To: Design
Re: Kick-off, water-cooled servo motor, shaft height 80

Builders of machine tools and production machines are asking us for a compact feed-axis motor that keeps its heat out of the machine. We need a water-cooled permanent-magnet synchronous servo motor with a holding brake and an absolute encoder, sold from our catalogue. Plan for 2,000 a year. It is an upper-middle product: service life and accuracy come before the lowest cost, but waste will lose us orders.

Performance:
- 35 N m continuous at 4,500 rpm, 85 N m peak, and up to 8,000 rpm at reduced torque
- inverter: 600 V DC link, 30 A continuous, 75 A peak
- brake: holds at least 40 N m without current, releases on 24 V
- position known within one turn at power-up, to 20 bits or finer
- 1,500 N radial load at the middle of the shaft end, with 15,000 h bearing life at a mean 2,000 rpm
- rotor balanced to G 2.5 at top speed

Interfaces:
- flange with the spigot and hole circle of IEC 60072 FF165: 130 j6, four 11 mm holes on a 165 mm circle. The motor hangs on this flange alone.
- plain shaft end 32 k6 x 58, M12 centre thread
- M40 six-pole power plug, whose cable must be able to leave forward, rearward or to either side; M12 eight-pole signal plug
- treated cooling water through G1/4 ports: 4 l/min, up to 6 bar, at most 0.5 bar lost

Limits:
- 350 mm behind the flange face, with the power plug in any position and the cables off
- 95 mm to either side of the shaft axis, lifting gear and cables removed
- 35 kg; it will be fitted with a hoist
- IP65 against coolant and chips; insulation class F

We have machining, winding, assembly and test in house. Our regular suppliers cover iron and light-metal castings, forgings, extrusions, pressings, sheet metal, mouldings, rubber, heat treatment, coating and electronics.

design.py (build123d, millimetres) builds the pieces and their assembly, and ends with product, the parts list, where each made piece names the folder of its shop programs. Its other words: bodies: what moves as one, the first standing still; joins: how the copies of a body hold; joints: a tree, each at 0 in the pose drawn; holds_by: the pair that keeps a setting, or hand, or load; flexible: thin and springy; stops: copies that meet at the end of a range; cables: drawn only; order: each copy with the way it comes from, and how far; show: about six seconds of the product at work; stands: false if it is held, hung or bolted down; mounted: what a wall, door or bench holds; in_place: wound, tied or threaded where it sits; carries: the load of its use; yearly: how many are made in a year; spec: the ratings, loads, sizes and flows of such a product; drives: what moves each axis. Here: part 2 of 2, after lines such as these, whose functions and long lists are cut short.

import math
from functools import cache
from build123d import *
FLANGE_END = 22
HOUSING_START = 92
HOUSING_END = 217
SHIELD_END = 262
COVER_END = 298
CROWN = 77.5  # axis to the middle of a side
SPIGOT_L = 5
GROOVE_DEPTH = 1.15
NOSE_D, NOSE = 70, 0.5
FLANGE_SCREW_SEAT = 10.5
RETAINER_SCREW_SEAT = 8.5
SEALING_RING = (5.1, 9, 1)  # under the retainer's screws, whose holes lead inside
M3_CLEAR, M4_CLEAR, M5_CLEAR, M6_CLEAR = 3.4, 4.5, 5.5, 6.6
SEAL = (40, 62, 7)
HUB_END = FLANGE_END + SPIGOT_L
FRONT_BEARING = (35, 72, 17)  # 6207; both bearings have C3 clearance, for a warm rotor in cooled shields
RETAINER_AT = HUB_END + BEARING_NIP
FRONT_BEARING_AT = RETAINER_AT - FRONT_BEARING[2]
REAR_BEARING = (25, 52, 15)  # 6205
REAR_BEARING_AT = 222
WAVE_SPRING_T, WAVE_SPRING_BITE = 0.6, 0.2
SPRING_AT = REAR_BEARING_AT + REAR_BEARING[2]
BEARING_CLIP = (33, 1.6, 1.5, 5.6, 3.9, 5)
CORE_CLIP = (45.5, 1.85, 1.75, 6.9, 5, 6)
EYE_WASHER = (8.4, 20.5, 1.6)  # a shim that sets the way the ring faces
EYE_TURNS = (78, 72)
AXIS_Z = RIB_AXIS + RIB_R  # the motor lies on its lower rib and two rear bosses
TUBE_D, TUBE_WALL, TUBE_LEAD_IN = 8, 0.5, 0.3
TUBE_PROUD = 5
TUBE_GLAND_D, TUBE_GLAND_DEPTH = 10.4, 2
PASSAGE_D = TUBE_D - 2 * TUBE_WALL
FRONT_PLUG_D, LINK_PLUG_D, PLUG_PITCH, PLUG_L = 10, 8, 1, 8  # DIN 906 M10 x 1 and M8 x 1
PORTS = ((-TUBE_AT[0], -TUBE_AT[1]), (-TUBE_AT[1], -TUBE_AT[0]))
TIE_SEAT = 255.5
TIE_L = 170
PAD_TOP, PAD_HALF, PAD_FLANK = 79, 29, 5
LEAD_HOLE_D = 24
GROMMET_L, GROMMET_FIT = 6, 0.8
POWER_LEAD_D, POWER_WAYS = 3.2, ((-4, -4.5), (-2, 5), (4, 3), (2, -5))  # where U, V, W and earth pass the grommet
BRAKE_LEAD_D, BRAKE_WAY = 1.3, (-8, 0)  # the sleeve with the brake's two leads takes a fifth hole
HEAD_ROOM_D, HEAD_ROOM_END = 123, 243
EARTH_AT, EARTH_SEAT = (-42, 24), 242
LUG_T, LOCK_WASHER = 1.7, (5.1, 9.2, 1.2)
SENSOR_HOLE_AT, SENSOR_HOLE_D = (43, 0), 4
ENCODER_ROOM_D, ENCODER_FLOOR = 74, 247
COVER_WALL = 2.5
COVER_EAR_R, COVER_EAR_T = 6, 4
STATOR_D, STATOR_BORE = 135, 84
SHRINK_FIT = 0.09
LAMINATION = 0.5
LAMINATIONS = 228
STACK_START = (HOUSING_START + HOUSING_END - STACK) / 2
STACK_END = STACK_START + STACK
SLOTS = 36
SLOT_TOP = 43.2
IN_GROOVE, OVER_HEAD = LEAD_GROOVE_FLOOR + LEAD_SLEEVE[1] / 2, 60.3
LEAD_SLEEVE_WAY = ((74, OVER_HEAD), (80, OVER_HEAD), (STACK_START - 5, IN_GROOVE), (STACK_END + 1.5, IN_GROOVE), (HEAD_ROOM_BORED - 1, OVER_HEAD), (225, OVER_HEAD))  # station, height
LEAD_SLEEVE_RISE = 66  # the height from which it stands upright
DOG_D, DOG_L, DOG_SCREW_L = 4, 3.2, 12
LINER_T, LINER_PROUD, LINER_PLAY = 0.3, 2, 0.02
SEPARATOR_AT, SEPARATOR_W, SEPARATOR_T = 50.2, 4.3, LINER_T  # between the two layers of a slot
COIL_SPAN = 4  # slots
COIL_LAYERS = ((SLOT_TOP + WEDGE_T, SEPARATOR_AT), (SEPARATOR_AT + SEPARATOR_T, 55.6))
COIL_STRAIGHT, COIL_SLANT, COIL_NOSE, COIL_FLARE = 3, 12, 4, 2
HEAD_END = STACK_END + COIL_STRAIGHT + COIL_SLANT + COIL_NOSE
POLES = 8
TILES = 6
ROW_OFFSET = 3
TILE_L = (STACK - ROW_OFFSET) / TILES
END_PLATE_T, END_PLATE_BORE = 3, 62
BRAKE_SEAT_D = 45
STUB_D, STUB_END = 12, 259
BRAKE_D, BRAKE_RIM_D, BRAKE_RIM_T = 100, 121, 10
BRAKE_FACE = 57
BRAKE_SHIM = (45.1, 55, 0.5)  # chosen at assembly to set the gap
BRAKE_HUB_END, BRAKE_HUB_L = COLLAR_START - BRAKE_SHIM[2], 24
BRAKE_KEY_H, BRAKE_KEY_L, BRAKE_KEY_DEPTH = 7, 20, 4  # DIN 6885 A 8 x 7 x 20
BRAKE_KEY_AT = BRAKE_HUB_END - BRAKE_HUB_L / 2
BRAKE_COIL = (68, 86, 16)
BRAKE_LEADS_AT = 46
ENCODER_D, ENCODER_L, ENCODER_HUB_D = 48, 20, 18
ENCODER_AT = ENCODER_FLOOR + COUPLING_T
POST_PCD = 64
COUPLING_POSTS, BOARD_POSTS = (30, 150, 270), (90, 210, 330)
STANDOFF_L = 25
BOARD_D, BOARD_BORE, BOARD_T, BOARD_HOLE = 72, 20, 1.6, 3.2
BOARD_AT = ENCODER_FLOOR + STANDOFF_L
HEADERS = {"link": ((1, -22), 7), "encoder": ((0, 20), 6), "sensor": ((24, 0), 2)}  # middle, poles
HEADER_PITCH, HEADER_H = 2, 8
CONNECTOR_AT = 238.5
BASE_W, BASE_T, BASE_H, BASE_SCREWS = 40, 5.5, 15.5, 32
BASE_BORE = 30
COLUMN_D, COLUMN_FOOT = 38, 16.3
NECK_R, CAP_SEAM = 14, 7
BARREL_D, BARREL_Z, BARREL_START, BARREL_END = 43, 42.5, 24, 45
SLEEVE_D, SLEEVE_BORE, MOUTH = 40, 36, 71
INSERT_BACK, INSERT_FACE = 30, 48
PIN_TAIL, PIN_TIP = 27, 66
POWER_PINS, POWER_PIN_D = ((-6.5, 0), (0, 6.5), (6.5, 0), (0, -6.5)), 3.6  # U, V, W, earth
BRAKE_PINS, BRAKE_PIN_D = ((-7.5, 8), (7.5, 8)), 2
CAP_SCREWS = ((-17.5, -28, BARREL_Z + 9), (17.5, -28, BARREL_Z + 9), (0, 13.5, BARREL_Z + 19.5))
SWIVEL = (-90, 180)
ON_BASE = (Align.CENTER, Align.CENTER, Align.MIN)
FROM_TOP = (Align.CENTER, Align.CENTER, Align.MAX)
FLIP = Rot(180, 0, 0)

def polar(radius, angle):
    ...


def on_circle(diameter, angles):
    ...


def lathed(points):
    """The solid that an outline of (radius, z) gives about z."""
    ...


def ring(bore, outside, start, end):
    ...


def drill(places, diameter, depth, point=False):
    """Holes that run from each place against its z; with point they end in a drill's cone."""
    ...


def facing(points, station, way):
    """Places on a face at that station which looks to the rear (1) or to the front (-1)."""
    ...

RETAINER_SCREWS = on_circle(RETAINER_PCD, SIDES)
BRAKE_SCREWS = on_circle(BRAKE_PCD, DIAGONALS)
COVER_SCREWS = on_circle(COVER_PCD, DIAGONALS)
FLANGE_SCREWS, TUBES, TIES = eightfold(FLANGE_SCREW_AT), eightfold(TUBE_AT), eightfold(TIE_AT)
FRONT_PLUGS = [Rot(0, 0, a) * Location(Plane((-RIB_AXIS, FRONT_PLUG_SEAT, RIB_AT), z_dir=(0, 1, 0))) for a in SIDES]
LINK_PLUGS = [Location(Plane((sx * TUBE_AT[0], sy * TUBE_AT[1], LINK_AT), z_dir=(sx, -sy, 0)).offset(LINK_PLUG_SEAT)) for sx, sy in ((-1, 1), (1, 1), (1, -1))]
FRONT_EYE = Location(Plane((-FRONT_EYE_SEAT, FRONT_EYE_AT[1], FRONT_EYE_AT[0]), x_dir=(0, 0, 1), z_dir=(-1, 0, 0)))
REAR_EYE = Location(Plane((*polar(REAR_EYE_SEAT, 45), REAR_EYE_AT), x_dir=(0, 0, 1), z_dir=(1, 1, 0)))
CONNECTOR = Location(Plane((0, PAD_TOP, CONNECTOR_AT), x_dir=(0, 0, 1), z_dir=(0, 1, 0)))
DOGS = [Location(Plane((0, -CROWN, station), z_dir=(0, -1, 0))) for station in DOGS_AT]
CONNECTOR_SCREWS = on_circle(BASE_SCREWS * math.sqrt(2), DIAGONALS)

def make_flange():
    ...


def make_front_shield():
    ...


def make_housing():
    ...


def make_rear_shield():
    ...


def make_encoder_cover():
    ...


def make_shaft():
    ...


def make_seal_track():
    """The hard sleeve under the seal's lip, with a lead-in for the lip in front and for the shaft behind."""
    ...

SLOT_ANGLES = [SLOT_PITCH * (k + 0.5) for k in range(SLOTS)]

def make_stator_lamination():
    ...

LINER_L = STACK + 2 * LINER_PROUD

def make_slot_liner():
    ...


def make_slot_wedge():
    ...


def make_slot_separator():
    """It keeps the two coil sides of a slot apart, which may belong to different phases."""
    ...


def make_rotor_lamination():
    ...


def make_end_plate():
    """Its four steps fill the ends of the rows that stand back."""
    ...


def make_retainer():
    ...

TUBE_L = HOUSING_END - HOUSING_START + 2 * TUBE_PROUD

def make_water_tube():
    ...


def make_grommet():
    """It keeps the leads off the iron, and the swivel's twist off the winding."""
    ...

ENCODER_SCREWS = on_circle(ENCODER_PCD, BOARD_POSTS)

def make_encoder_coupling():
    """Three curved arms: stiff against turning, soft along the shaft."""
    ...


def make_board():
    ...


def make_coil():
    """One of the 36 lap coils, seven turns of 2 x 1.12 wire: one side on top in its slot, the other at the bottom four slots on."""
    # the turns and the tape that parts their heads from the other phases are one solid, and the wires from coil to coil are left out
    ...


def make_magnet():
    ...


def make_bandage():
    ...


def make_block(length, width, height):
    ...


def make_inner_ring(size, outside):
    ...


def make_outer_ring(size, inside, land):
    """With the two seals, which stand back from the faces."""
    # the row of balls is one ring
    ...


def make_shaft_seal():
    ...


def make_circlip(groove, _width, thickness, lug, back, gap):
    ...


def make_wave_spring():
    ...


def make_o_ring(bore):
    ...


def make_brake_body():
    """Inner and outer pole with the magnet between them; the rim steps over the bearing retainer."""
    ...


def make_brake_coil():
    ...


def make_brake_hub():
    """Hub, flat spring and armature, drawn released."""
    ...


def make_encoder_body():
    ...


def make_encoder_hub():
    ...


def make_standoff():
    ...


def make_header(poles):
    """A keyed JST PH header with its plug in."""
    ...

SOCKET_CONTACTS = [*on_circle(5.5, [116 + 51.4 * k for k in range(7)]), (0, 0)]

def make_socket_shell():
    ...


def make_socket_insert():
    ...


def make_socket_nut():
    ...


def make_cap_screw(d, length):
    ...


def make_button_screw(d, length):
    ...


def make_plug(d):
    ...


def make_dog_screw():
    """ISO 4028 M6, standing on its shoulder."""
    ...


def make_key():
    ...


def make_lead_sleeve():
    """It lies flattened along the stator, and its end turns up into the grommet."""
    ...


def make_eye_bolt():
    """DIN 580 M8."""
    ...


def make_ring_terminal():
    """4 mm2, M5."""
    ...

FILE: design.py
# The power connector stands on z = 0 with its mouth toward -y

def along_barrel(points):
    """A turned shape about the barrel's axis, from (radius, reach toward the mouth)."""
    return Location((0, 0, BARREL_Z), (90, 0, 0)) * lathed(points)


def sector(inner, outer, start, end, low, high):
    with BuildPart() as piece:
        with BuildSketch(Plane.XZ.rotated((0, 0, start))):
            with Locations((inner, low)):
                Rectangle(outer - inner, high - low, align=Align.MIN)
        revolve(axis=Axis.Z, revolution_arc=end - start)
    return piece.part


STOP_HALF = 10  # degrees: the elbow's tooth, which runs in a recess of the base


def make_connector_base():
    with BuildPart() as base:
        with BuildSketch():
            RectangleRounded(BASE_W, BASE_W, 4)
        extrude(amount=BASE_T)
        Cone(BASE_W / 2 - 0.05, COLUMN_D / 2 + 0.2, BASE_H, align=ON_BASE)
        with Locations((0, BASE_W / 2, 0)):
            Box(10, 11, BASE_H, align=ON_BASE)
        add(drill(facing(CONNECTOR_SCREWS, BASE_H, 1), 9, BASE_H - BASE_T) + drill(facing(CONNECTOR_SCREWS, BASE_T, 1), M4_CLEAR, BASE_T), mode=Mode.SUBTRACT)
        # bore with the groove for the elbow's bead, and the groove for the O-ring below
        bore = BASE_BORE / 2
        add(lathed([(0, 0), (LEAD_HOLE_D / 2, 0), (LEAD_HOLE_D / 2, 3), (bore, 3), (bore, 6), (bore + 1, 6), (bore + 1, 8), (bore, 8), (bore, BASE_H), (0, BASE_H)]), mode=Mode.SUBTRACT)
        add(ring(29.5, 33.5, 0, GROOVE_DEPTH), mode=Mode.SUBTRACT)
        add(sector(bore - 1, bore + 2, SWIVEL[0] - STOP_HALF, SWIVEL[1] + STOP_HALF, BASE_H - 3, BASE_H), mode=Mode.SUBTRACT)
    return base.part


def make_connector_elbow():
    r, barrel, bore = COLUMN_D / 2, BARREL_D / 2, BASE_BORE / 2 - 0.04
    with BuildPart() as elbow:
        # the cap: upright walls under a crown that continues the barrel
        with BuildSketch(Plane.XY.offset(BARREL_Z + CAP_SEAM)):
            Circle(r)
            Rectangle(COLUMN_D, BARREL_START, align=(Align.CENTER, Align.MAX))
        extrude(amount=barrel)
        add(along_barrel([(0, -r - 1), (barrel, -r - 1), (barrel, BARREL_START), (0, BARREL_START)]), mode=Mode.INTERSECT)
        add(lathed([(0, COLUMN_FOOT), (r - 0.5, COLUMN_FOOT), (r - 0.5, COLUMN_FOOT + 2), (r, COLUMN_FOOT + 2.5), (r, BARREL_Z + CAP_SEAM - 0.4), (r - 0.4, BARREL_Z + CAP_SEAM), (0, BARREL_Z + CAP_SEAM)]))
        # a web joins the column to the barrel, and leaves room for a key above the base's screws
        with Locations((0, 0, BARREL_Z + CAP_SEAM)):
            Box(2 * NECK_R, BARREL_START, CAP_SEAM + 15, align=(Align.CENTER, Align.MAX, Align.MAX))
        add(along_barrel([(0, BARREL_START - 4), (barrel - 3, BARREL_START - 4), (barrel - 0.8, BARREL_START - 2.5), (barrel, BARREL_START), (barrel, BARREL_END - 1), (barrel - 1, BARREL_END), (0, BARREL_END)]))
        # bosses and pockets of the cap's screws
        for x, y, z in CAP_SCREWS[:2]:
            with Locations((x, y, z)):
                Cylinder(4.3, 9, align=FROM_TOP)
            with Locations((x * 1.25, y, z - 9)):
                Cylinder(4, 20, align=FROM_TOP, mode=Mode.SUBTRACT)
        for x, y, z in CAP_SCREWS:
            with Locations((x, y, z)):
                Cylinder(3.6, 20, align=ON_BASE, mode=Mode.SUBTRACT)
                Cylinder(1.5, 6, align=FROM_TOP, mode=Mode.SUBTRACT)
        # swivel neck with its bead and stop tooth, and the way for the leads
        add(lathed([(0, 3.05), (bore, 3.05), (bore, 6.05), (bore + 0.9, 6.05), (bore + 0.9, 7.95), (bore, 7.95), (bore, COLUMN_FOOT), (0, COLUMN_FOOT)]))
        add(sector(bore - 1, bore + 1.9, -STOP_HALF, STOP_HALF, BASE_H - 2.8, COLUMN_FOOT))
        add(lathed([(0, 0), (LEAD_HOLE_D / 2 + 0.5, 0), (LEAD_HOLE_D / 2 + 0.5, COLUMN_FOOT + 2), (15, COLUMN_FOOT + 6), (15, BARREL_Z + 3), (8, BARREL_Z + 12), (0, BARREL_Z + 12)]), mode=Mode.SUBTRACT)
        add(along_barrel([(0, 0), (12.5, 0), (12.5, BARREL_START - 2), (14.5, BARREL_START), (14.5, INSERT_BACK + 4), (SLEEVE_BORE / 2 + 1, INSERT_BACK + 4), (SLEEVE_BORE / 2 + 1, BARREL_END), (0, BARREL_END)]), mode=Mode.SUBTRACT)
    return elbow.part


def make_connector_sleeve():
    """M40 x 1.5, with the three flats of the quick lock."""
    r, inner = SLEEVE_D / 2, SLEEVE_BORE / 2
    thread = [p for k in range(8) for p in ((r - 0.9, 56 + 1.5 * k), (r, 56.65 + 1.5 * k), (r, 56.85 + 1.5 * k))]
    with BuildPart() as sleeve:
        add(along_barrel([(inner, INSERT_BACK + 4), (inner + 1, INSERT_BACK + 4), (inner + 1, BARREL_END), (r + 0.8, BARREL_END), (r + 0.8, 51), (r - 1, 51), (r - 1, 53), (r + 0.2, 53), (r + 0.2, 54.5), (r - 0.9, 55),
                          *thread, (r - 0.9, 68), (r - 0.6, MOUTH - 0.5), (r - 1.1, MOUTH), (inner + 0.3, MOUTH), (inner, MOUTH - 0.5)]))
        for a in (25, 145, 265):
            with Locations(Location((0, -55, BARREL_Z), (0, a, 0)) * Pos(-r + 1, 0, 0)):
                Box(3, 20, 14, align=(Align.MAX, Align.MAX, Align.CENTER), mode=Mode.SUBTRACT)
    return sleeve.part


def make_connector_insert():
    r = SLEEVE_BORE / 2
    with BuildPart() as insert:
        add(along_barrel([(0, INSERT_BACK), (14.5, INSERT_BACK), (14.5, INSERT_BACK + 4), (r, INSERT_BACK + 4), (r, MOUTH - 4), (r - 1.8, MOUTH - 4), (r - 1.8, INSERT_FACE), (0, INSERT_FACE)]))
        with Locations((0, -INSERT_FACE, BARREL_Z - r + 1)):
            Box(3, MOUTH - 4 - INSERT_FACE, 2.5, align=(Align.CENTER, Align.MAX, Align.MIN))  # key
        add(drill([pin_place(p, MOUTH) for p in POWER_PINS], POWER_PIN_D, MOUTH) + drill([pin_place(p, MOUTH) for p in BRAKE_PINS], BRAKE_PIN_D, MOUTH), mode=Mode.SUBTRACT)
    return insert.part


def pin_place(spot, reach):
    return Location((spot[0], -reach, BARREL_Z + spot[1]), (90, 0, 0))


def make_pin(d):
    with BuildPart() as pin:
        Cylinder(d / 2, PIN_TIP - PIN_TAIL, align=ON_BASE)
        fillet(pin.edges().sort_by(Axis.Z)[-1], 0.4 * d)
    return pin.part


MOTOR = Location(Plane((0, 0, AXIS_Z), x_dir=(0, 1, 0), z_dir=(1, 0, 0)))
SOCKET = MOTOR * CONNECTOR


def at(station, turn=0):
    return MOTOR * Location((0, 0, station), (0, 0, turn))


def placed(places, piece):
    return [MOTOR * place * piece for place in places]


EARTH_TERMINAL = Pos(*EARTH_AT, EARTH_SEAT) * Rot(0, 0, 45) * FLIP
NOSE_R = (COIL_LAYERS[0][0] + COIL_LAYERS[1][1]) / 2 + COIL_FLARE
SENSOR_AT, STAR_AT = (*polar(NOSE_R, 15), HEAD_END), (*polar(NOSE_R, 265), HEAD_END)

if __name__ == "__main__":
    stator_lamination, rotor_lamination = make_stator_lamination(), make_rotor_lamination()
    liner, wedge, separator = make_slot_liner(), make_slot_wedge(), make_slot_separator()
    coil, magnet, end_plate = make_coil(), make_magnet(), make_end_plate()
    eye, water_ring, stator_ring = make_eye_bolt(), make_o_ring(TUBE_D), make_o_ring(132)
    m3, m4 = make_cap_screw(3, 6), make_cap_screw(4, 12)
    cap_screw, power_pin, brake_pin = make_button_screw(3, 6), make_pin(POWER_PIN_D), make_pin(BRAKE_PIN_D)
    assembly = Compound(children=[
        MOTOR * make_housing(),  # Housing-1
        MOTOR * make_flange(),  # Flange-1
        MOTOR * make_front_shield(),  # Front shield-1
        MOTOR * make_rear_shield(),  # Rear shield-1
        MOTOR * make_encoder_cover(),  # Encoder cover-1
        MOTOR * make_shaft(),  # Shaft-1
        *[at(STACK_START + k * LAMINATION) * stator_lamination for k in range(LAMINATIONS)],  # Stator lamination
        *[at(STACK_START - LINER_PROUD, a) * liner for a in SLOT_ANGLES],  # Slot liner
        *[at(STACK_START - LINER_PROUD, a) * Pos(SLOT_TOP, 0, 0) * wedge for a in SLOT_ANGLES],  # Slot wedge
        *[at(STACK_START - LINER_PROUD, a) * Pos(SEPARATOR_AT, 0, 0) * separator for a in SLOT_ANGLES],  # Slot separator
        *[at(STACK_START, a) * coil for a in SLOT_ANGLES],  # Coil
        MOTOR * Location(SENSOR_AT, (0, 0, 15)) * make_block(10, 3.5, 2),  # Temperature sensor-1
        MOTOR * Location(STAR_AT, (0, 0, 265)) * make_block(10, 6, 5),  # Star point-1
        *[at(STACK_START + k * LAMINATION) * rotor_lamination for k in range(LAMINATIONS)],  # Rotor lamination
        *[at(STACK_START + row % 2 * ROW_OFFSET + k * TILE_L, row * 360 / POLES) * magnet for row in range(POLES) for k in range(TILES)],  # Magnet
        at(STACK_START, 360 / POLES) * end_plate,  # Rotor end plate-1
        at(STACK_END) * FLIP * end_plate,  # Rotor end plate-2
        at(STACK_START - END_PLATE_T) * make_bandage(),  # Bandage-1
        at(FRONT_BEARING_AT) * make_inner_ring(FRONT_BEARING, 47),  # Front bearing inner ring-1
        at(FRONT_BEARING_AT) * make_outer_ring(FRONT_BEARING, 47, 62),  # Front bearing outer ring-1
        at(REAR_BEARING_AT) * make_inner_ring(REAR_BEARING, 33.6),  # Rear bearing inner ring-1
        at(REAR_BEARING_AT) * make_outer_ring(REAR_BEARING, 33.6, 44),  # Rear bearing outer ring-1
        at(FRONT_BEARING_AT - BEARING_CLIP[2]) * make_circlip(*BEARING_CLIP),  # Bearing circlip-1
        at(STACK_END) * make_circlip(*CORE_CLIP),  # Core circlip-1
        MOTOR * make_seal_track(),  # Seal track-1
        at(SPRING_AT - WAVE_SPRING_BITE) * make_wave_spring(),  # Wave spring-1
        at(RETAINER_AT) * make_retainer(),  # Bearing retainer-1
        at(NOSE + SEAL[2]) * FLIP * make_shaft_seal(),  # Shaft seal-1
        at(HUB_END) * make_brake_body(),  # Brake body-1
        at(BRAKE_FACE - BRAKE_COIL[2] - 1) * make_brake_coil(),  # Brake coil-1
        at(BRAKE_HUB_END) * make_brake_hub(),  # Brake hub-1
        at(BRAKE_HUB_END) * ring(*BRAKE_SHIM[:2], 0, BRAKE_SHIM[2]),  # Brake shim-1
        at(BRAKE_KEY_AT) * Location((BRAKE_SEAT_D / 2 - BRAKE_KEY_DEPTH, 0, 0), (0, 90, 0)) * make_key(),  # Brake key-1
        MOTOR * make_lead_sleeve(),  # Brake lead sleeve-1
        *placed([dog * Pos(0, 0, (STATOR_D + SHRINK_FIT) / 2 - CROWN) for dog in DOGS], make_dog_screw()),  # Stator screw
        *placed(facing(TUBES, HOUSING_START - TUBE_PROUD, 1), make_water_tube()),  # Water tube
        *placed(facing(TUBES, HOUSING_START - TUBE_GLAND_DEPTH / 2, 1) + facing(TUBES, HOUSING_END + TUBE_GLAND_DEPTH / 2, 1), water_ring),  # Water O-ring
        *placed(FRONT_PLUGS, make_plug(FRONT_PLUG_D)),  # Front plug
        *placed(LINK_PLUGS, make_plug(LINK_PLUG_D)),  # Rear plug
        at(HOUSING_START + SPIGOT_L / 2) * stator_ring,  # Housing O-ring-1
        at(HOUSING_END - SPIGOT_L / 2) * stator_ring,  # Housing O-ring-2
        at(FLANGE_END + SPIGOT_L / 2) * make_o_ring(121),  # Flange O-ring-1
        at(SHIELD_END + SPIGOT_L / 2) * make_o_ring(95),  # Cover O-ring-1
        *placed(facing(TIES, TIE_SEAT, 1), make_cap_screw(6, TIE_L)),  # Tie screw
        *placed(facing(FLANGE_SCREWS, FLANGE_SCREW_SEAT, -1) + facing(BRAKE_SCREWS, HUB_END + BRAKE_RIM_T, 1), make_cap_screw(5, 20)),  # Screw M5
        *placed(facing(RETAINER_SCREWS, RETAINER_SCREW_SEAT, -1), ring(*SEALING_RING[:2], 0, SEALING_RING[2])),  # Sealing ring
        *placed(facing(RETAINER_SCREWS, RETAINER_SCREW_SEAT - SEALING_RING[2], -1), make_button_screw(5, 25)),  # Retainer screw
        *placed(facing(COVER_SCREWS, SHIELD_END + COVER_EAR_T, 1) + [CONNECTOR * Pos(x, y, BASE_T) for x, y in CONNECTOR_SCREWS], m4),  # Screw M4
        at(STUB_END + 3) * m4,  # Encoder screw-1
        *placed(facing(ENCODER_SCREWS, ENCODER_FLOOR, -1) + facing(on_circle(POST_PCD, COUPLING_POSTS), ENCODER_AT, 1) + facing(on_circle(POST_PCD, BOARD_POSTS), BOARD_AT + BOARD_T, 1), m3),  # Screw M3
        MOTOR * EARTH_TERMINAL * make_ring_terminal(),  # Earth terminal-1
        MOTOR * EARTH_TERMINAL * Pos(0, 0, LUG_T) * ring(*LOCK_WASHER[:2], 0, LOCK_WASHER[2]),  # Earth washer-1
        MOTOR * EARTH_TERMINAL * Pos(0, 0, LUG_T + LOCK_WASHER[2]) * make_button_screw(5, 10),  # Earth screw-1
        MOTOR * Pos(*SENSOR_HOLE_AT) * ring(SENSOR_HOLE_D - 1, SENSOR_HOLE_D, HEAD_ROOM_END - 1, SHIELD_END + SPIGOT_L + 1),  # Sensor sleeve-1
        at(ENCODER_FLOOR) * make_encoder_coupling(),  # Encoder coupling-1
        at(ENCODER_AT) * make_encoder_body(),  # Encoder body-1
        at(ENCODER_AT) * make_encoder_hub(),  # Encoder hub-1
        *placed(facing(on_circle(POST_PCD, BOARD_POSTS), ENCODER_FLOOR, 1), make_standoff()),  # Standoff
        at(BOARD_AT) * make_board(),  # Interface board-1
        at(BOARD_AT + BOARD_T) * Pos(*HEADERS["link"][0]) * make_header(HEADERS["link"][1]),  # Link plug-1
        at(BOARD_AT + BOARD_T) * Pos(*HEADERS["encoder"][0]) * make_header(HEADERS["encoder"][1]),  # Encoder plug-1
        at(BOARD_AT + BOARD_T) * Pos(*HEADERS["sensor"][0]) * Rot(0, 0, 90) * make_header(2),  # Sensor plug-1
        at(COVER_END) * make_socket_shell(),  # Signal socket shell-1
        at(COVER_END) * make_socket_insert(),  # Signal socket insert-1
        at(COVER_END - COVER_WALL) * make_socket_nut(),  # Signal socket nut-1
        SOCKET * make_grommet(),  # Lead grommet-1
        SOCKET * make_connector_base(),  # Connector base-1
        SOCKET * Pos(0, 0, GROOVE_DEPTH / 2) * make_o_ring(30),  # Connector O-ring-1
        SOCKET * make_connector_elbow(),  # Connector elbow-1
        SOCKET * make_connector_sleeve(),  # Connector sleeve-1
        SOCKET * make_connector_insert(),  # Connector insert-1
        *[SOCKET * pin_place(p, PIN_TAIL) * power_pin for p in POWER_PINS],  # Power pin
        *[SOCKET * pin_place(p, PIN_TAIL) * brake_pin for p in BRAKE_PINS],  # Brake pin
        *[SOCKET * Pos(*p) * cap_screw for p in CAP_SCREWS],  # Connector cap screw
        *placed([FRONT_EYE, REAR_EYE], ring(*EYE_WASHER[:2], 0, EYE_WASHER[2])),  # Eye washer
        *[MOTOR * seat * Location((0, 0, EYE_WASHER[2]), (0, 0, turn)) * eye for seat, turn in zip((FRONT_EYE, REAR_EYE), EYE_TURNS)],  # Lifting eye
    ])


def copies(name, first, last=None):
    return [f"{name}-{k}" for k in (range(1, first + 1) if last is None else range(first, last + 1))]


def point(station, across=0.0, up=0.0):
    return [station, across, AXIS_Z + up]


def lead(d, colour, stops, in_elbow=0):
    """A wire through stops of (station, across, up, direction); the last in_elbow of them turn with the connector."""
    return {"d": d, "finish": f"{colour} plastic", "through": [["elbow" if k >= len(stops) - in_elbow else "frame", point(*stop[:3]), list(stop[3])] for k, stop in enumerate(stops)]}


def to_pin(way, pin):
    """Through the grommet, up the connector's column in a bow that gives slack for the swivel, and round into the back of a pin."""
    (x, y), z = way, PAD_TOP + BARREL_Z + pin[1]
    return [(CONNECTOR_AT + x, y, PAD_TOP - GROMMET_L, UP), (CONNECTOR_AT + x, y, PAD_TOP, UP), (CONNECTOR_AT + 1.4 * x, 1.4 * y, PAD_TOP + COLUMN_FOOT + 8, UP),
            (CONNECTOR_AT + pin[0], -PIN_TAIL + 6, z, NEAR), (CONNECTOR_AT + pin[0], -PIN_TAIL, z, NEAR)]


def service_loop(k):
    """A turn of lead inside the cover, so that the cover lifts clear before its plug is pulled."""
    return [(COVER_END - 8.5 + k % 3, *polar(25 + k // 3, a), (0, *polar(1, a - 90))) for a in (150, 90, 30, -30)]


def pin_across(name, k):
    (x, _), poles = HEADERS[name]
    return x + HEADER_PITCH * (k - (poles - 1) / 2)


def thread(male, d, pitch, start, end):
    return {"male": male, "d": d, "pitch": pitch, "from": list(start), "to": list(end)}


def step(names, way, travel, **more):
    return {"put": [names] if isinstance(names, str) else names, "from": list(way), "travel": travel, **more}


def outward(place):
    return tuple(Plane(MOTOR * place).z_dir)


REAR, FRONT, UP, DOWN, NEAR = (1, 0, 0), (-1, 0, 0), (0, 0, 1), (0, 0, -1), (0, -1, 0)
GREY = "#70757d paint"
CORES = ("red", "black", "green", "yellow", "pink", "blue")  # supply, return and two pairs
PLUG_TOP = BOARD_AT + BOARD_T + HEADER_H
POWER_CONNECTOR = "M40 angled swivel power connector with friction swivel, 6 pins, 630 V, 70 A"
BRAKE = "permanent-magnet holding brake 48 N m, 24 V 1 A, 121 x 41, bore 45 with keyway 8"
ENCODER = "optical absolute encoder, 24 bit single-turn, 5 V, 48 x 20, blind hub 12"
SIGNAL_SOCKET = "sealed M12 data socket, 8 poles, A-coded, 30 V 2 A"
STATOR_STACK, ROTOR_STACK, MAGNETS = copies("Stator lamination", LAMINATIONS), copies("Rotor lamination", LAMINATIONS), copies("Magnet", POLES * TILES)
BRAKE_PARTS = ["Brake body-1", "Brake coil-1", "Brake hub-1"]
ELBOW = ["Connector elbow-1", "Connector sleeve-1", "Connector insert-1", *copies("Power pin", 4), *copies("Brake pin", 2), *copies("Connector cap screw", 3)]

product = {
    "name": "Water-cooled synchronous servo motor, 35 N m, 4500 rpm, with brake",
    "yearly": 2000,
    "pieces": {
        "Housing": {"folder": "housing", "material": "aluminium 6063-T6", "finish": GREY},
        "Flange": {"folder": "flange", "material": "aluminium A356", "finish": GREY, "inside": "aluminium"},  # its whole front is masked and stays bare
        "Front shield": {"folder": "front_shield", "material": "cast iron", "finish": GREY},
        "Rear shield": {"folder": "rear_shield", "material": "cast iron", "finish": GREY},
        "Encoder cover": {"folder": "encoder_cover", "material": "aluminium A380", "finish": GREY},
        "Shaft": {"folder": "shaft", "material": "steel C45", "finish": "bright steel"},
        "Seal track": {"folder": "seal_track", "material": "bearing steel 100Cr6", "finish": "bright steel"},
        "Stator lamination": {"folder": "stator_lamination", "material": "electrical steel M400-50A", "finish": "steel"},
        "Rotor lamination": {"folder": "rotor_lamination", "material": "electrical steel M400-50A", "finish": "steel"},
        "Slot liner": {"folder": "slot_liner", "material": "PET", "finish": "white plastic"},
        "Slot wedge": {"folder": "slot_wedge", "material": "PET", "finish": "white plastic"},
        "Slot separator": {"folder": "slot_separator", "material": "PET", "finish": "white plastic"},
        "Rotor end plate": {"folder": "rotor_end_plate", "material": "PA6-GF30", "finish": "black plastic"},
        "Bearing retainer": {"folder": "bearing_retainer", "material": "mild steel S235", "finish": "zinc steel"},
        "Water tube": {"folder": "water_tube", "material": "stainless steel 316", "finish": "stainless steel"},
        "Encoder coupling": {"folder": "encoder_coupling", "material": "stainless spring steel 301", "finish": "stainless steel"},
        "Lead grommet": {"folder": "lead_grommet", "material": "silicone", "finish": "black rubber"},
        "Interface board": {"folder": "interface_board", "material": "FR4", "finish": "green plastic"},

        "Coil": {"bought": "enamelled copper wire 2 x 1.12, grade 2, class F, 7 turns of the stator winding, heads half-lapped with class F tape 0.08", "material": "copper", "finish": "copper", "grams": 45},
        "Star point": {"bought": "insulated crimp splice 6 mm2", "material": "copper", "finish": "white plastic", "grams": 2},
        "Temperature sensor": {"bought": "Pt1000 winding temperature sensor, sleeved", "material": "ceramic", "finish": "white plastic", "grams": 0.2},
        "Magnet": {"bought": "NdFeB N38UH magnet tile 26 x 18.5 x 4", "material": "neodymium", "finish": "nickel", "grams": 12},
        "Bandage": {"bought": "glass fibre banding tape 0.2 x 10, two layers", "material": "glass fibre", "finish": "#c8b46e plastic", "grams": 23},
        "Front bearing inner ring": {"bought": "deep-groove ball bearing 6207-2RZ C3, 35 x 72 x 17", "material": "bearing steel 100Cr6", "finish": "bright steel", "grams": 90},
        "Front bearing outer ring": {"bought": "deep-groove ball bearing 6207-2RZ C3, 35 x 72 x 17", "material": "bearing steel 100Cr6", "finish": "bright steel", "grams": 200},
        "Rear bearing inner ring": {"bought": "deep-groove ball bearing 6205-2RZ C3, 25 x 52 x 15", "material": "bearing steel 100Cr6", "finish": "bright steel", "grams": 40},
        "Rear bearing outer ring": {"bought": "deep-groove ball bearing 6205-2RZ C3, 25 x 52 x 15", "material": "bearing steel 100Cr6", "finish": "bright steel", "grams": 90},
        "Bearing circlip": {"bought": "shaft circlip DIN 471 35 x 1.5, groove 33 x 1.6", "material": "spring steel", "finish": "blackened spring steel", "grams": 4, "flexible": True},
        "Core circlip": {"bought": "shaft circlip DIN 471 48 x 1.75, groove 45.5 x 1.85", "material": "spring steel", "finish": "blackened spring steel", "grams": 8, "flexible": True},
        "Wave spring": {"bought": "wave spring washer for bearing 6205, 51.6 x 43.5 x 0.6, free height 3.9, 100 N at 2.4", "material": "spring steel", "finish": "bright steel", "grams": 2.85, "flexible": True},
        "Shaft seal": {"bought": "rotary shaft seal 40 x 62 x 7, type A, FKM", "material": "rubber FKM", "finish": "#7a3226 rubber", "grams": 27},
        "Brake body": {"bought": BRAKE, "material": "steel", "finish": "zinc steel", "grams": 960},
        "Brake coil": {"bought": BRAKE, "material": "copper", "finish": "copper", "grams": 230},
        "Brake hub": {"bought": BRAKE, "material": "steel", "finish": "blackened steel", "grams": 530},
        "Brake key": {"bought": "parallel key DIN6885 A 8 x 7 x 20, steel C45", "material": "steel C45", "finish": "bright steel", "grams": 8},
        "Brake shim": {"bought": "shim ring 45 x 55 x 0.5, steel, DIN 988", "material": "steel", "finish": "bright steel", "grams": 3},
        "Encoder body": {"bought": ENCODER, "material": "aluminium", "finish": "aluminium", "grams": 70, "threads": [thread(False, 3, 0.5, (x, y, 0), (x, y, 6)) for x, y in ENCODER_SCREWS]},
        "Encoder hub": {"bought": ENCODER, "material": "steel", "finish": "bright steel", "grams": 18},
        "Water O-ring": {"bought": "ORING 8x1.5", "material": "rubber FKM", "finish": "black rubber"},
        "Housing O-ring": {"bought": "ORING 132x1.5", "material": "rubber FKM", "finish": "black rubber"},
        "Flange O-ring": {"bought": "ORING 121x1.5", "material": "rubber FKM", "finish": "black rubber"},
        "Cover O-ring": {"bought": "ORING 95x1.5", "material": "rubber FKM", "finish": "black rubber"},
        "Connector O-ring": {"bought": "ORING 30x1.5", "material": "rubber FKM", "finish": "black rubber"},
        "Sealing ring": {"bought": "flat sealing ring DIN 7603 5 x 9 x 1, copper, for M5", "material": "copper", "finish": "copper", "grams": 0.4},
        # the plugs go in with sealant; their taper is drawn straight
        "Front plug": {"bought": "taper screw plug DIN906 M10x1, stainless, hexagon socket 5", "material": "stainless steel 316", "finish": GREY, "grams": 3.9, "threads": [thread(True, FRONT_PLUG_D, PLUG_PITCH, (0, 0, 0), (0, 0, -PLUG_L))]},
        "Rear plug": {"bought": "taper screw plug DIN906 M8x1, stainless, hexagon socket 4", "material": "stainless steel 316", "finish": GREY, "grams": 2.4, "threads": [thread(True, LINK_PLUG_D, PLUG_PITCH, (0, 0, 0), (0, 0, -PLUG_L))]},
        "Stator screw": {"bought": "dog-point set screw ISO 4028 M6 x 12, with locking and sealing patch", "material": "alloy steel", "finish": GREY, "grams": 1.8, "threads": [thread(True, 6, 1, (0, 0, DOG_SCREW_L - DOG_L), (0, 0, 0))]},
        "Encoder screw": {"bought": "socket cap screw DIN 912 M4 x 12, with locking patch", "material": "bolt steel 23MnB4", "finish": "blackened steel", "grams": 2, "threads": [thread(True, 4, 0.7, (0, 0, 0), (0, 0, -12))]},
        # the other screws, but for the earth screw and the eyes, are set with thread locker, which isn't listed as a join
        "Tie screw": {"bought": "long socket cap screw DIN 912 M6 x 170, class 8.8", "material": "bolt steel 23MnB4", "finish": GREY, "grams": 40, "threads": [thread(True, 6, 1, (0, 0, 24 - TIE_L), (0, 0, -TIE_L))]},
        "Screw M5": {"bought": "ISO4762 M5x20"},
        "Retainer screw": {"bought": "ISO7380 M5x25", "finish": "zinc steel"},
        "Screw M4": {"bought": "ISO4762 M4x12", "finish": GREY},
        "Screw M3": {"bought": "ISO4762 M3x6"},
        "Earth screw": {"bought": "ISO7380 M5x10", "finish": "zinc steel"},
        "Earth washer": {"bought": "spring lock washer M5, DIN 127 B, 5.1 x 9.2 x 1.2", "material": "spring steel", "finish": "zinc steel", "grams": 0.4},
        "Earth terminal": {"bought": "bare ring terminal 4 mm2, M5", "material": "copper, tinned", "finish": "tin", "grams": 1.7},
        "Brake lead sleeve": {"bought": "silicone sleeving 3.2 x 2.6, 4 kV", "material": "silicone", "finish": "black rubber", "grams": 0.5, "flexible": True},
        "Sensor sleeve": {"bought": "silicone sleeving 4 x 3", "material": "silicone", "finish": "black rubber", "grams": 0.2},
        "Standoff": {"bought": "male-female hexagon standoff M3 x 25 + 6, 5.5 across flats, brass", "material": "brass", "finish": "brass", "grams": 5.6,
                     "threads": [thread(True, 3, 0.5, (0, 0, -0.75), (0, 0, -6)), thread(False, 3, 0.5, (0, 0, STANDOFF_L), (0, 0, STANDOFF_L - 6))]},
        # each header and the plug that pulls out of it are one piece
        "Link plug": {"bought": "JST PH header with plug, 7 poles", "material": "PA66", "finish": "white plastic", "grams": 0.8},
        "Encoder plug": {"bought": "JST PH header with plug, 6 poles", "material": "PA66", "finish": "white plastic", "grams": 0.7},
        "Sensor plug": {"bought": "JST PH header with plug, 2 poles", "material": "PA66", "finish": "white plastic", "grams": 0.3},
        # the socket comes with a rubber ring under its flange, which isn't drawn
        "Signal socket shell": {"bought": SIGNAL_SOCKET, "material": "brass, nickel plated", "finish": "nickel", "grams": 18, "threads": [thread(True, 16, 1.5, (0, 0, -15), (0, 0, 0)), thread(False, 12, 1, (0, 0, -5), (0, 0, 4))]},
        "Signal socket insert": {"bought": SIGNAL_SOCKET, "material": "PA66", "finish": "black plastic", "grams": 3},
        "Signal socket nut": {"bought": SIGNAL_SOCKET, "material": "brass, nickel plated", "finish": "nickel", "grams": 2.8, "threads": [thread(False, 16, 1.5, (0, 0, -3), (0, 0, 0))]},
        "Connector base": {"bought": POWER_CONNECTOR, "material": "zinc", "finish": GREY, "grams": 62},
        "Connector elbow": {"bought": POWER_CONNECTOR, "material": "zinc", "finish": GREY, "grams": 240, "threads": [thread(False, 3, 0.5, (x, y, z), (x, y, z - 6)) for x, y, z in CAP_SCREWS]},
        "Connector sleeve": {"bought": POWER_CONNECTOR, "material": "brass, nickel plated", "finish": "nickel", "grams": 56},
        "Connector insert": {"bought": POWER_CONNECTOR, "material": "PA66", "finish": "#8a3028 plastic", "grams": 24},
        "Power pin": {"bought": POWER_CONNECTOR, "material": "brass, gold plated", "finish": "gold", "grams": 3.2},
        "Brake pin": {"bought": POWER_CONNECTOR, "material": "brass, gold plated", "finish": "gold", "grams": 1},
        "Connector cap screw": {"bought": POWER_CONNECTOR, "material": "steel", "finish": GREY, "grams": 0.5, "threads": [thread(True, 3, 0.5, (0, 0, 0), (0, 0, -6))]},
        "Eye washer": {"bought": "shim washer for eye bolt M8, 8.4 x 20.5 x 1.6", "material": "steel", "finish": "blackened steel", "grams": 3.4},
        "Lifting eye": {"bought": "eye bolt DIN580 M8, 140 kg, steel C15E, zinc-plated", "material": "forged steel C15E", "finish": GREY, "grams": 47, "threads": [thread(True, 8, 1.25, (0, 0, -13), (0, 0, 0))]},
    },
    "bodies": {
        "frame": ["Housing-1"],
        "rotor": ["Shaft-1", *ROTOR_STACK, *MAGNETS, *copies("Rotor end plate", 2), "Bandage-1", "Front bearing inner ring-1", "Rear bearing inner ring-1", "Bearing circlip-1", "Core circlip-1",
                  "Seal track-1", "Brake hub-1", "Brake key-1", "Brake shim-1", "Encoder hub-1", "Encoder screw-1"],
        "elbow": ELBOW,
    },
    "joins": [
        *[[name, "Housing-1", "press"] for name in STATOR_STACK],  # the housing is warmed and shrunk on
        *[[name, "Shaft-1", "press"] for name in ROTOR_STACK],
        *[[name, STATOR_STACK[0], "glue"] for name in copies("Slot liner", SLOTS)],
        *[[f"Coil-{k + 1}", f"{name}-{(k - COIL_SPAN // 2) % SLOTS + 1}", "glue"] for k in range(SLOTS) for name in ("Slot liner", "Slot wedge", "Slot separator")],
        ["Temperature sensor-1", "Coil-2", "glue"], ["Star point-1", "Coil-27", "glue"],
        *[[name, ROTOR_STACK[int((k % TILES + 0.6) * TILE_L / LAMINATION)], "glue"] for k, name in enumerate(MAGNETS)],
        ["Rotor end plate-1", ROTOR_STACK[0], "glue"], ["Rotor end plate-2", ROTOR_STACK[-1], "glue"],
        ["Bandage-1", "Rotor end plate-1", "glue"], ["Bandage-1", "Rotor end plate-2", "glue"],
        ["Front bearing inner ring-1", "Shaft-1", "press"], ["Rear bearing inner ring-1", "Shaft-1", "press"], ["Brake hub-1", "Shaft-1", "press"], ["Seal track-1", "Shaft-1", "press"],
        ["Shaft seal-1", "Flange-1", "press"], ["Lead grommet-1", "Rear shield-1", "press"],
        ["Sensor sleeve-1", "Rear shield-1", "press"], ["Brake lead sleeve-1", "Lead grommet-1", "press"],  # both are only pulled snugly into their holes
        # the socket and the connector come assembled, and the pins latch in their insert once they are crimped to the leads
        ["Signal socket insert-1", "Signal socket shell-1", "press"], ["Connector sleeve-1", "Connector elbow-1", "press"], ["Connector insert-1", "Connector sleeve-1", "press"],
        *[[name, "Connector insert-1", "press"] for name in copies("Power pin", 4) + copies("Brake pin", 2)],
        *[[name, "Housing-1", "crimp"] for name in copies("Water tube", 8)],  # it slides in with 0.1 of play and is expanded from inside
        *[[name, "Interface board-1", "solder"] for name in ("Link plug-1", "Encoder plug-1", "Sensor plug-1")],
    ],
    "joints": [
        {"name": "shaft", "type": "hinge", "on": "frame", "moves": "rotor", "at": point(FRONT_BEARING_AT), "axis": list(REAR)},
        {"name": "connector swivel", "type": "hinge", "on": "frame", "moves": "elbow", "at": point(CONNECTOR_AT, 0, PAD_TOP + BASE_H), "axis": list(UP), "range": list(SWIVEL), "holds_by": ["Connector base-1", "Connector elbow-1"]},
    ],
    "stops": [{"joint": "connector swivel", "at": end, "between": ["Connector elbow-1", "Connector base-1"]} for end in SWIVEL],
    "drives": [{"joint": "shaft", "by": ["Coil-1", "Magnet-1"], "rated": 35, "peak": 85, "speed": 27000, "brake": True}],
    # Supplies, all from the drive in its own cabinet, which also holds the stop circuit:
    #   U, V, W   inverter on a 600 V link, 24 A (65 A peak): M40 pins, 4 mm2 leads, star winding
    #   earth     M40 pin, 4 mm2 lead, ring terminal on the rear shield
    #   brake     the drive's brake output, 24 V 1 A: the two small M40 pins, 0.5 mm2 leads, sleeved along the stator's back
    #   link      24 V 0.1 A and two data pairs: M12 socket, link plug, interface board
    #   encoder   5 V 0.15 A, clock and data from the board: encoder plug, six leads through the board's middle
    #   Pt1000    the board's measuring input: sensor plug, two leads through the rear shield
    "cables": [
        *[lead(POWER_LEAD_D, colour, [*start, *to_pin(way, pin)], 3) for way, pin, (colour, start) in zip(POWER_WAYS, POWER_PINS, (
            ("black", [(HEAD_END - 1.2, -4.9, 56.5, (0.5, 0, 0.87))]),
            ("brown", [(HEAD_END - 1.2, 4.9, 56.5, (0.5, 0, 0.87))]),
            ("grey", [(HEAD_END, 12.9, 48, (1, -0.1, 0.1)), (240.8, 8, 58, (0.1, -0.3, 1))]),
            ("#a8b820", [(EARTH_SEAT - 2.5, -31.5, 34.5, (0, 1, 1)), (239.5, -8, 58, (0, 0.5, 0.87))])))],
        *[lead(BRAKE_LEAD_D, colour, [(BRAKE_LEADS_AT, y, BRAKE_D / 2, UP), (BRAKE_LEADS_AT + 10, y, OVER_HEAD, REAR), *[(station, y, height, REAR) for station, height in LEAD_SLEEVE_WAY],
                                      (CONNECTOR_AT + BRAKE_WAY[0], y, LEAD_SLEEVE_RISE, UP), *to_pin((BRAKE_WAY[0], y), pin)], 3) for colour, y, pin in zip(("red", "blue"), (-BRAKE_LEAD_D / 2, BRAKE_LEAD_D / 2), BRAKE_PINS)],
        *[lead(2.2, "white", [(HEAD_END, *polar(NOSE_R, a), REAR), (HEAD_END + 9.5, *polar(NOSE_R, (a + 265) / 2), (0, 265 - a, 0)), (HEAD_END + 5, *polar(r, 265), (-1, (265 - a) / 60, 0))]) for a, r in ((235, 49), (245, 54), (285, 52))],
        *[lead(0.9, colour, [(HEAD_END + 2, SENSOR_AT[0], SENSOR_AT[1] + z, REAR), (HEAD_ROOM_END + 1, SENSOR_HOLE_AT[0], z, REAR), (SHIELD_END + SPIGOT_L + 1, SENSOR_HOLE_AT[0], z, REAR),
                             (PLUG_TOP - 1, 33.5, z, (1, -0.4, 0)), (PLUG_TOP + 4.5, 28, z, NEAR), (PLUG_TOP, HEADERS["sensor"][0][0], z, FRONT)]) for colour, z in (("red", 0.8), ("white", -0.8))],
        *[lead(0.8, colour, [(ENCODER_AT + ENCODER_L, pin_across("encoder", k), 14, REAR), (BOARD_AT - 1.8, pin_across("encoder", k) / 2, 9.5, DOWN), (BOARD_AT + 1.5, pin_across("encoder", k) / 2, 6.5, REAR),
                             (PLUG_TOP + 5, pin_across("encoder", k), 15, UP), (PLUG_TOP, pin_across("encoder", k), HEADERS["encoder"][0][1], FRONT)]) for k, colour in enumerate(CORES)],
        *[lead(0.9, colour, [(COVER_END - 19, x, y, FRONT), (COVER_END - 22.5, x / 2 - 5, y, NEAR), (COVER_END - 15, x / 2 - 14, y, (1, -0.7, 0)), *service_loop(k),
                             (PLUG_TOP + 5.5, pin_across("link", k) + 5, HEADERS["link"][0][1], (-0.5, -1, 0)), (PLUG_TOP, pin_across("link", k), HEADERS["link"][0][1], FRONT)])
          for k, (colour, (x, y)) in enumerate(zip(CORES, sorted(SOCKET_CONTACTS[:6])))],
    ],
    "order": [
        {"put": ["Housing-1"]},
        step(copies("Water tube", 8), REAR, TUBE_L),
        {"group": "stator", "steps": [
            {"put": STATOR_STACK[:1]},
            *[step(name, REAR, 2) for name in STATOR_STACK[1:]],
            step(copies("Slot liner", SLOTS), REAR, LINER_L),
            step(copies("Slot separator", SLOTS), REAR, LINER_L),  # each is laid on its slot's lower coil side as the winding goes in
            *[{"put": [name], "in_place": "wound"} for name in copies("Coil", SLOTS)],
            step(copies("Slot wedge", SLOTS), REAR, LINER_L + 20),
            step(["Temperature sensor-1", "Star point-1"], REAR, 10),
        ]},
        step("@stator", REAR, 150),
        step(copies("Stator screw", 2), DOWN, 20),
        {"group": "front", "steps": [
            {"put": ["Front shield-1"]},
            *[step(f"Front plug-{k + 1}", outward(place), 12) for k, place in enumerate(FRONT_PLUGS)],
            step(copies("Water O-ring", 8), REAR, 10),
            step("Housing O-ring-1", REAR, 6),
        ]},
        step("@front", FRONT, 30),
        {"group": "rear", "steps": [
            {"put": ["Rear shield-1"]},
            *[step(f"Rear plug-{k + 1}", outward(place), 15) for k, place in enumerate(LINK_PLUGS)],
            step(copies("Water O-ring", 9, 16), FRONT, 10),
            step("Housing O-ring-2", FRONT, 6),
            step("Cover O-ring-1", REAR, 6),
            step("Sensor sleeve-1", REAR, 30),
            step("Earth terminal-1", FRONT, 35),
            step("Earth washer-1", FRONT, 35),
            step("Earth screw-1", FRONT, 40),
            step("Wave spring-1", FRONT, 30),
        ]},
        step("@rear", REAR, 30),
        step(copies("Tie screw", 8), REAR, TIE_L + 10),
        {"put": ["Brake lead sleeve-1"], "in_place": "threaded"},
        {"group": "rotor", "steps": [
            {"put": ["Shaft-1"]},
            *[step(name, REAR, 165) for name in ROTOR_STACK],
            step("Core circlip-1", REAR, 55),
            step("Rotor end plate-1", FRONT, 160),
            *[step(MAGNETS[row * TILES + k], (0, *polar(1, row * 360 / POLES)), 10) for row in range(POLES) for k in range(TILES)],
            step("Rotor end plate-2", REAR, 55),
            {"put": ["Bandage-1"], "in_place": "wound"},
            step(["Rear bearing inner ring-1", "Rear bearing outer ring-1"], REAR, 40),
            step("Brake shim-1", FRONT, 130),
            step("Brake key-1", (0, 1, 0), 10),
            step(BRAKE_PARTS, FRONT, 130),
            step("Bearing retainer-1", FRONT, 95),
            step(["Front bearing inner ring-1", "Front bearing outer ring-1"], FRONT, 90),
            step("Bearing circlip-1", FRONT, 75),
            step("Seal track-1", FRONT, 70),
            # here the rotor is balanced in two planes to G 2.5 at 8000 rpm, with epoxy putty in the end plates' bores, which isn't drawn
            {"group": "flange", "steps": [{"put": ["Flange-1"]}, step("Flange O-ring-1", REAR, 6)]},
            step("@flange", FRONT, 90),
            step(copies("Sealing ring", 4), FRONT, 15),
            step(copies("Retainer screw", 4), FRONT, 40),
            step(copies("Screw M5", 9, 12), REAR, 40),
        ]},
        step("@rotor", FRONT, 250),
        step(copies("Screw M5", 8), FRONT, 40),
        step("Shaft seal-1", FRONT, 70),
        {"group": "encoder", "steps": [{"put": ["Encoder body-1", "Encoder hub-1"]}, step("Encoder coupling-1", FRONT, 5), step(copies("Screw M3", 3), FRONT, 10)]},
        step("@encoder", REAR, 30),
        step(["Encoder screw-1", *copies("Screw M3", 4, 6)], REAR, 30),
        step(copies("Standoff", 3), REAR, 30),
        {"group": "board", "steps": [{"put": ["Interface board-1"]}, step(["Link plug-1", "Encoder plug-1", "Sensor plug-1"], REAR, 10)]},
        step("@board", REAR, 10),
        step(copies("Screw M3", 7, 9), REAR, 15),
        {"group": "cover", "steps": [{"put": ["Encoder cover-1"]}, step(["Signal socket shell-1", "Signal socket insert-1"], REAR, 25), step("Signal socket nut-1", FRONT, 40)]},
        step("@cover", REAR, 30),
        step(copies("Screw M4", 4), REAR, 45),
        step("Lead grommet-1", UP, GROMMET_L + 5),
        {"group": "connector", "steps": [{"put": ["Connector base-1", *ELBOW]}, step("Connector O-ring-1", DOWN, 5)]},
        step("@connector", UP, 20),
        *[{"put": [f"Screw M4-{k + 5}"], "path": [[0, 0, 12.5], [x, y, 0]]} for k, (x, y) in enumerate(CONNECTOR_SCREWS)],
        *[step(f"{name}-{k + 1}", outward(seat), 25) for k, seat in enumerate((FRONT_EYE, REAR_EYE)) for name in ("Eye washer", "Lifting eye")],
    ],
    "show": [{"move": {"connector swivel": 150}, "seconds": 1}, {"move": {"connector swivel": 0}, "seconds": 1}, {"move": {"shaft": 270}, "seconds": 0.8}, {"move": {"shaft": -90}, "seconds": 0.8},
             {"move": {"shaft": 2160}, "seconds": 2.4, "steady": True}],
    "carries": [{"on": ["Shaft-1"], "newtons": 1500}],
    "stands": False, "mounted": ["Flange-1"],  # at work it hangs on four M10 screws through its flange; on a bench it lies steady to a slope of over 20 degrees
    "spec": {
        "grams": 31500,
        "mates": [["Flange-1", "PCD 165"], ["Rear shield-1", "G1/4"], ["Shaft-1", "M12"]],
        "volts": 400, "watts": 16500, "ip": 65,
        "loads": [{"joint": "shaft", "newton_metres": 85}, {"in": "Water tube-1", "bar": 6}],
        "flows": [{"of": "water", "bar": 6, "in": point(SHIELD_END - 4, *PORTS[0]), "out": point(SHIELD_END - 4, *PORTS[1]), "bore": PASSAGE_D}],
    },
}
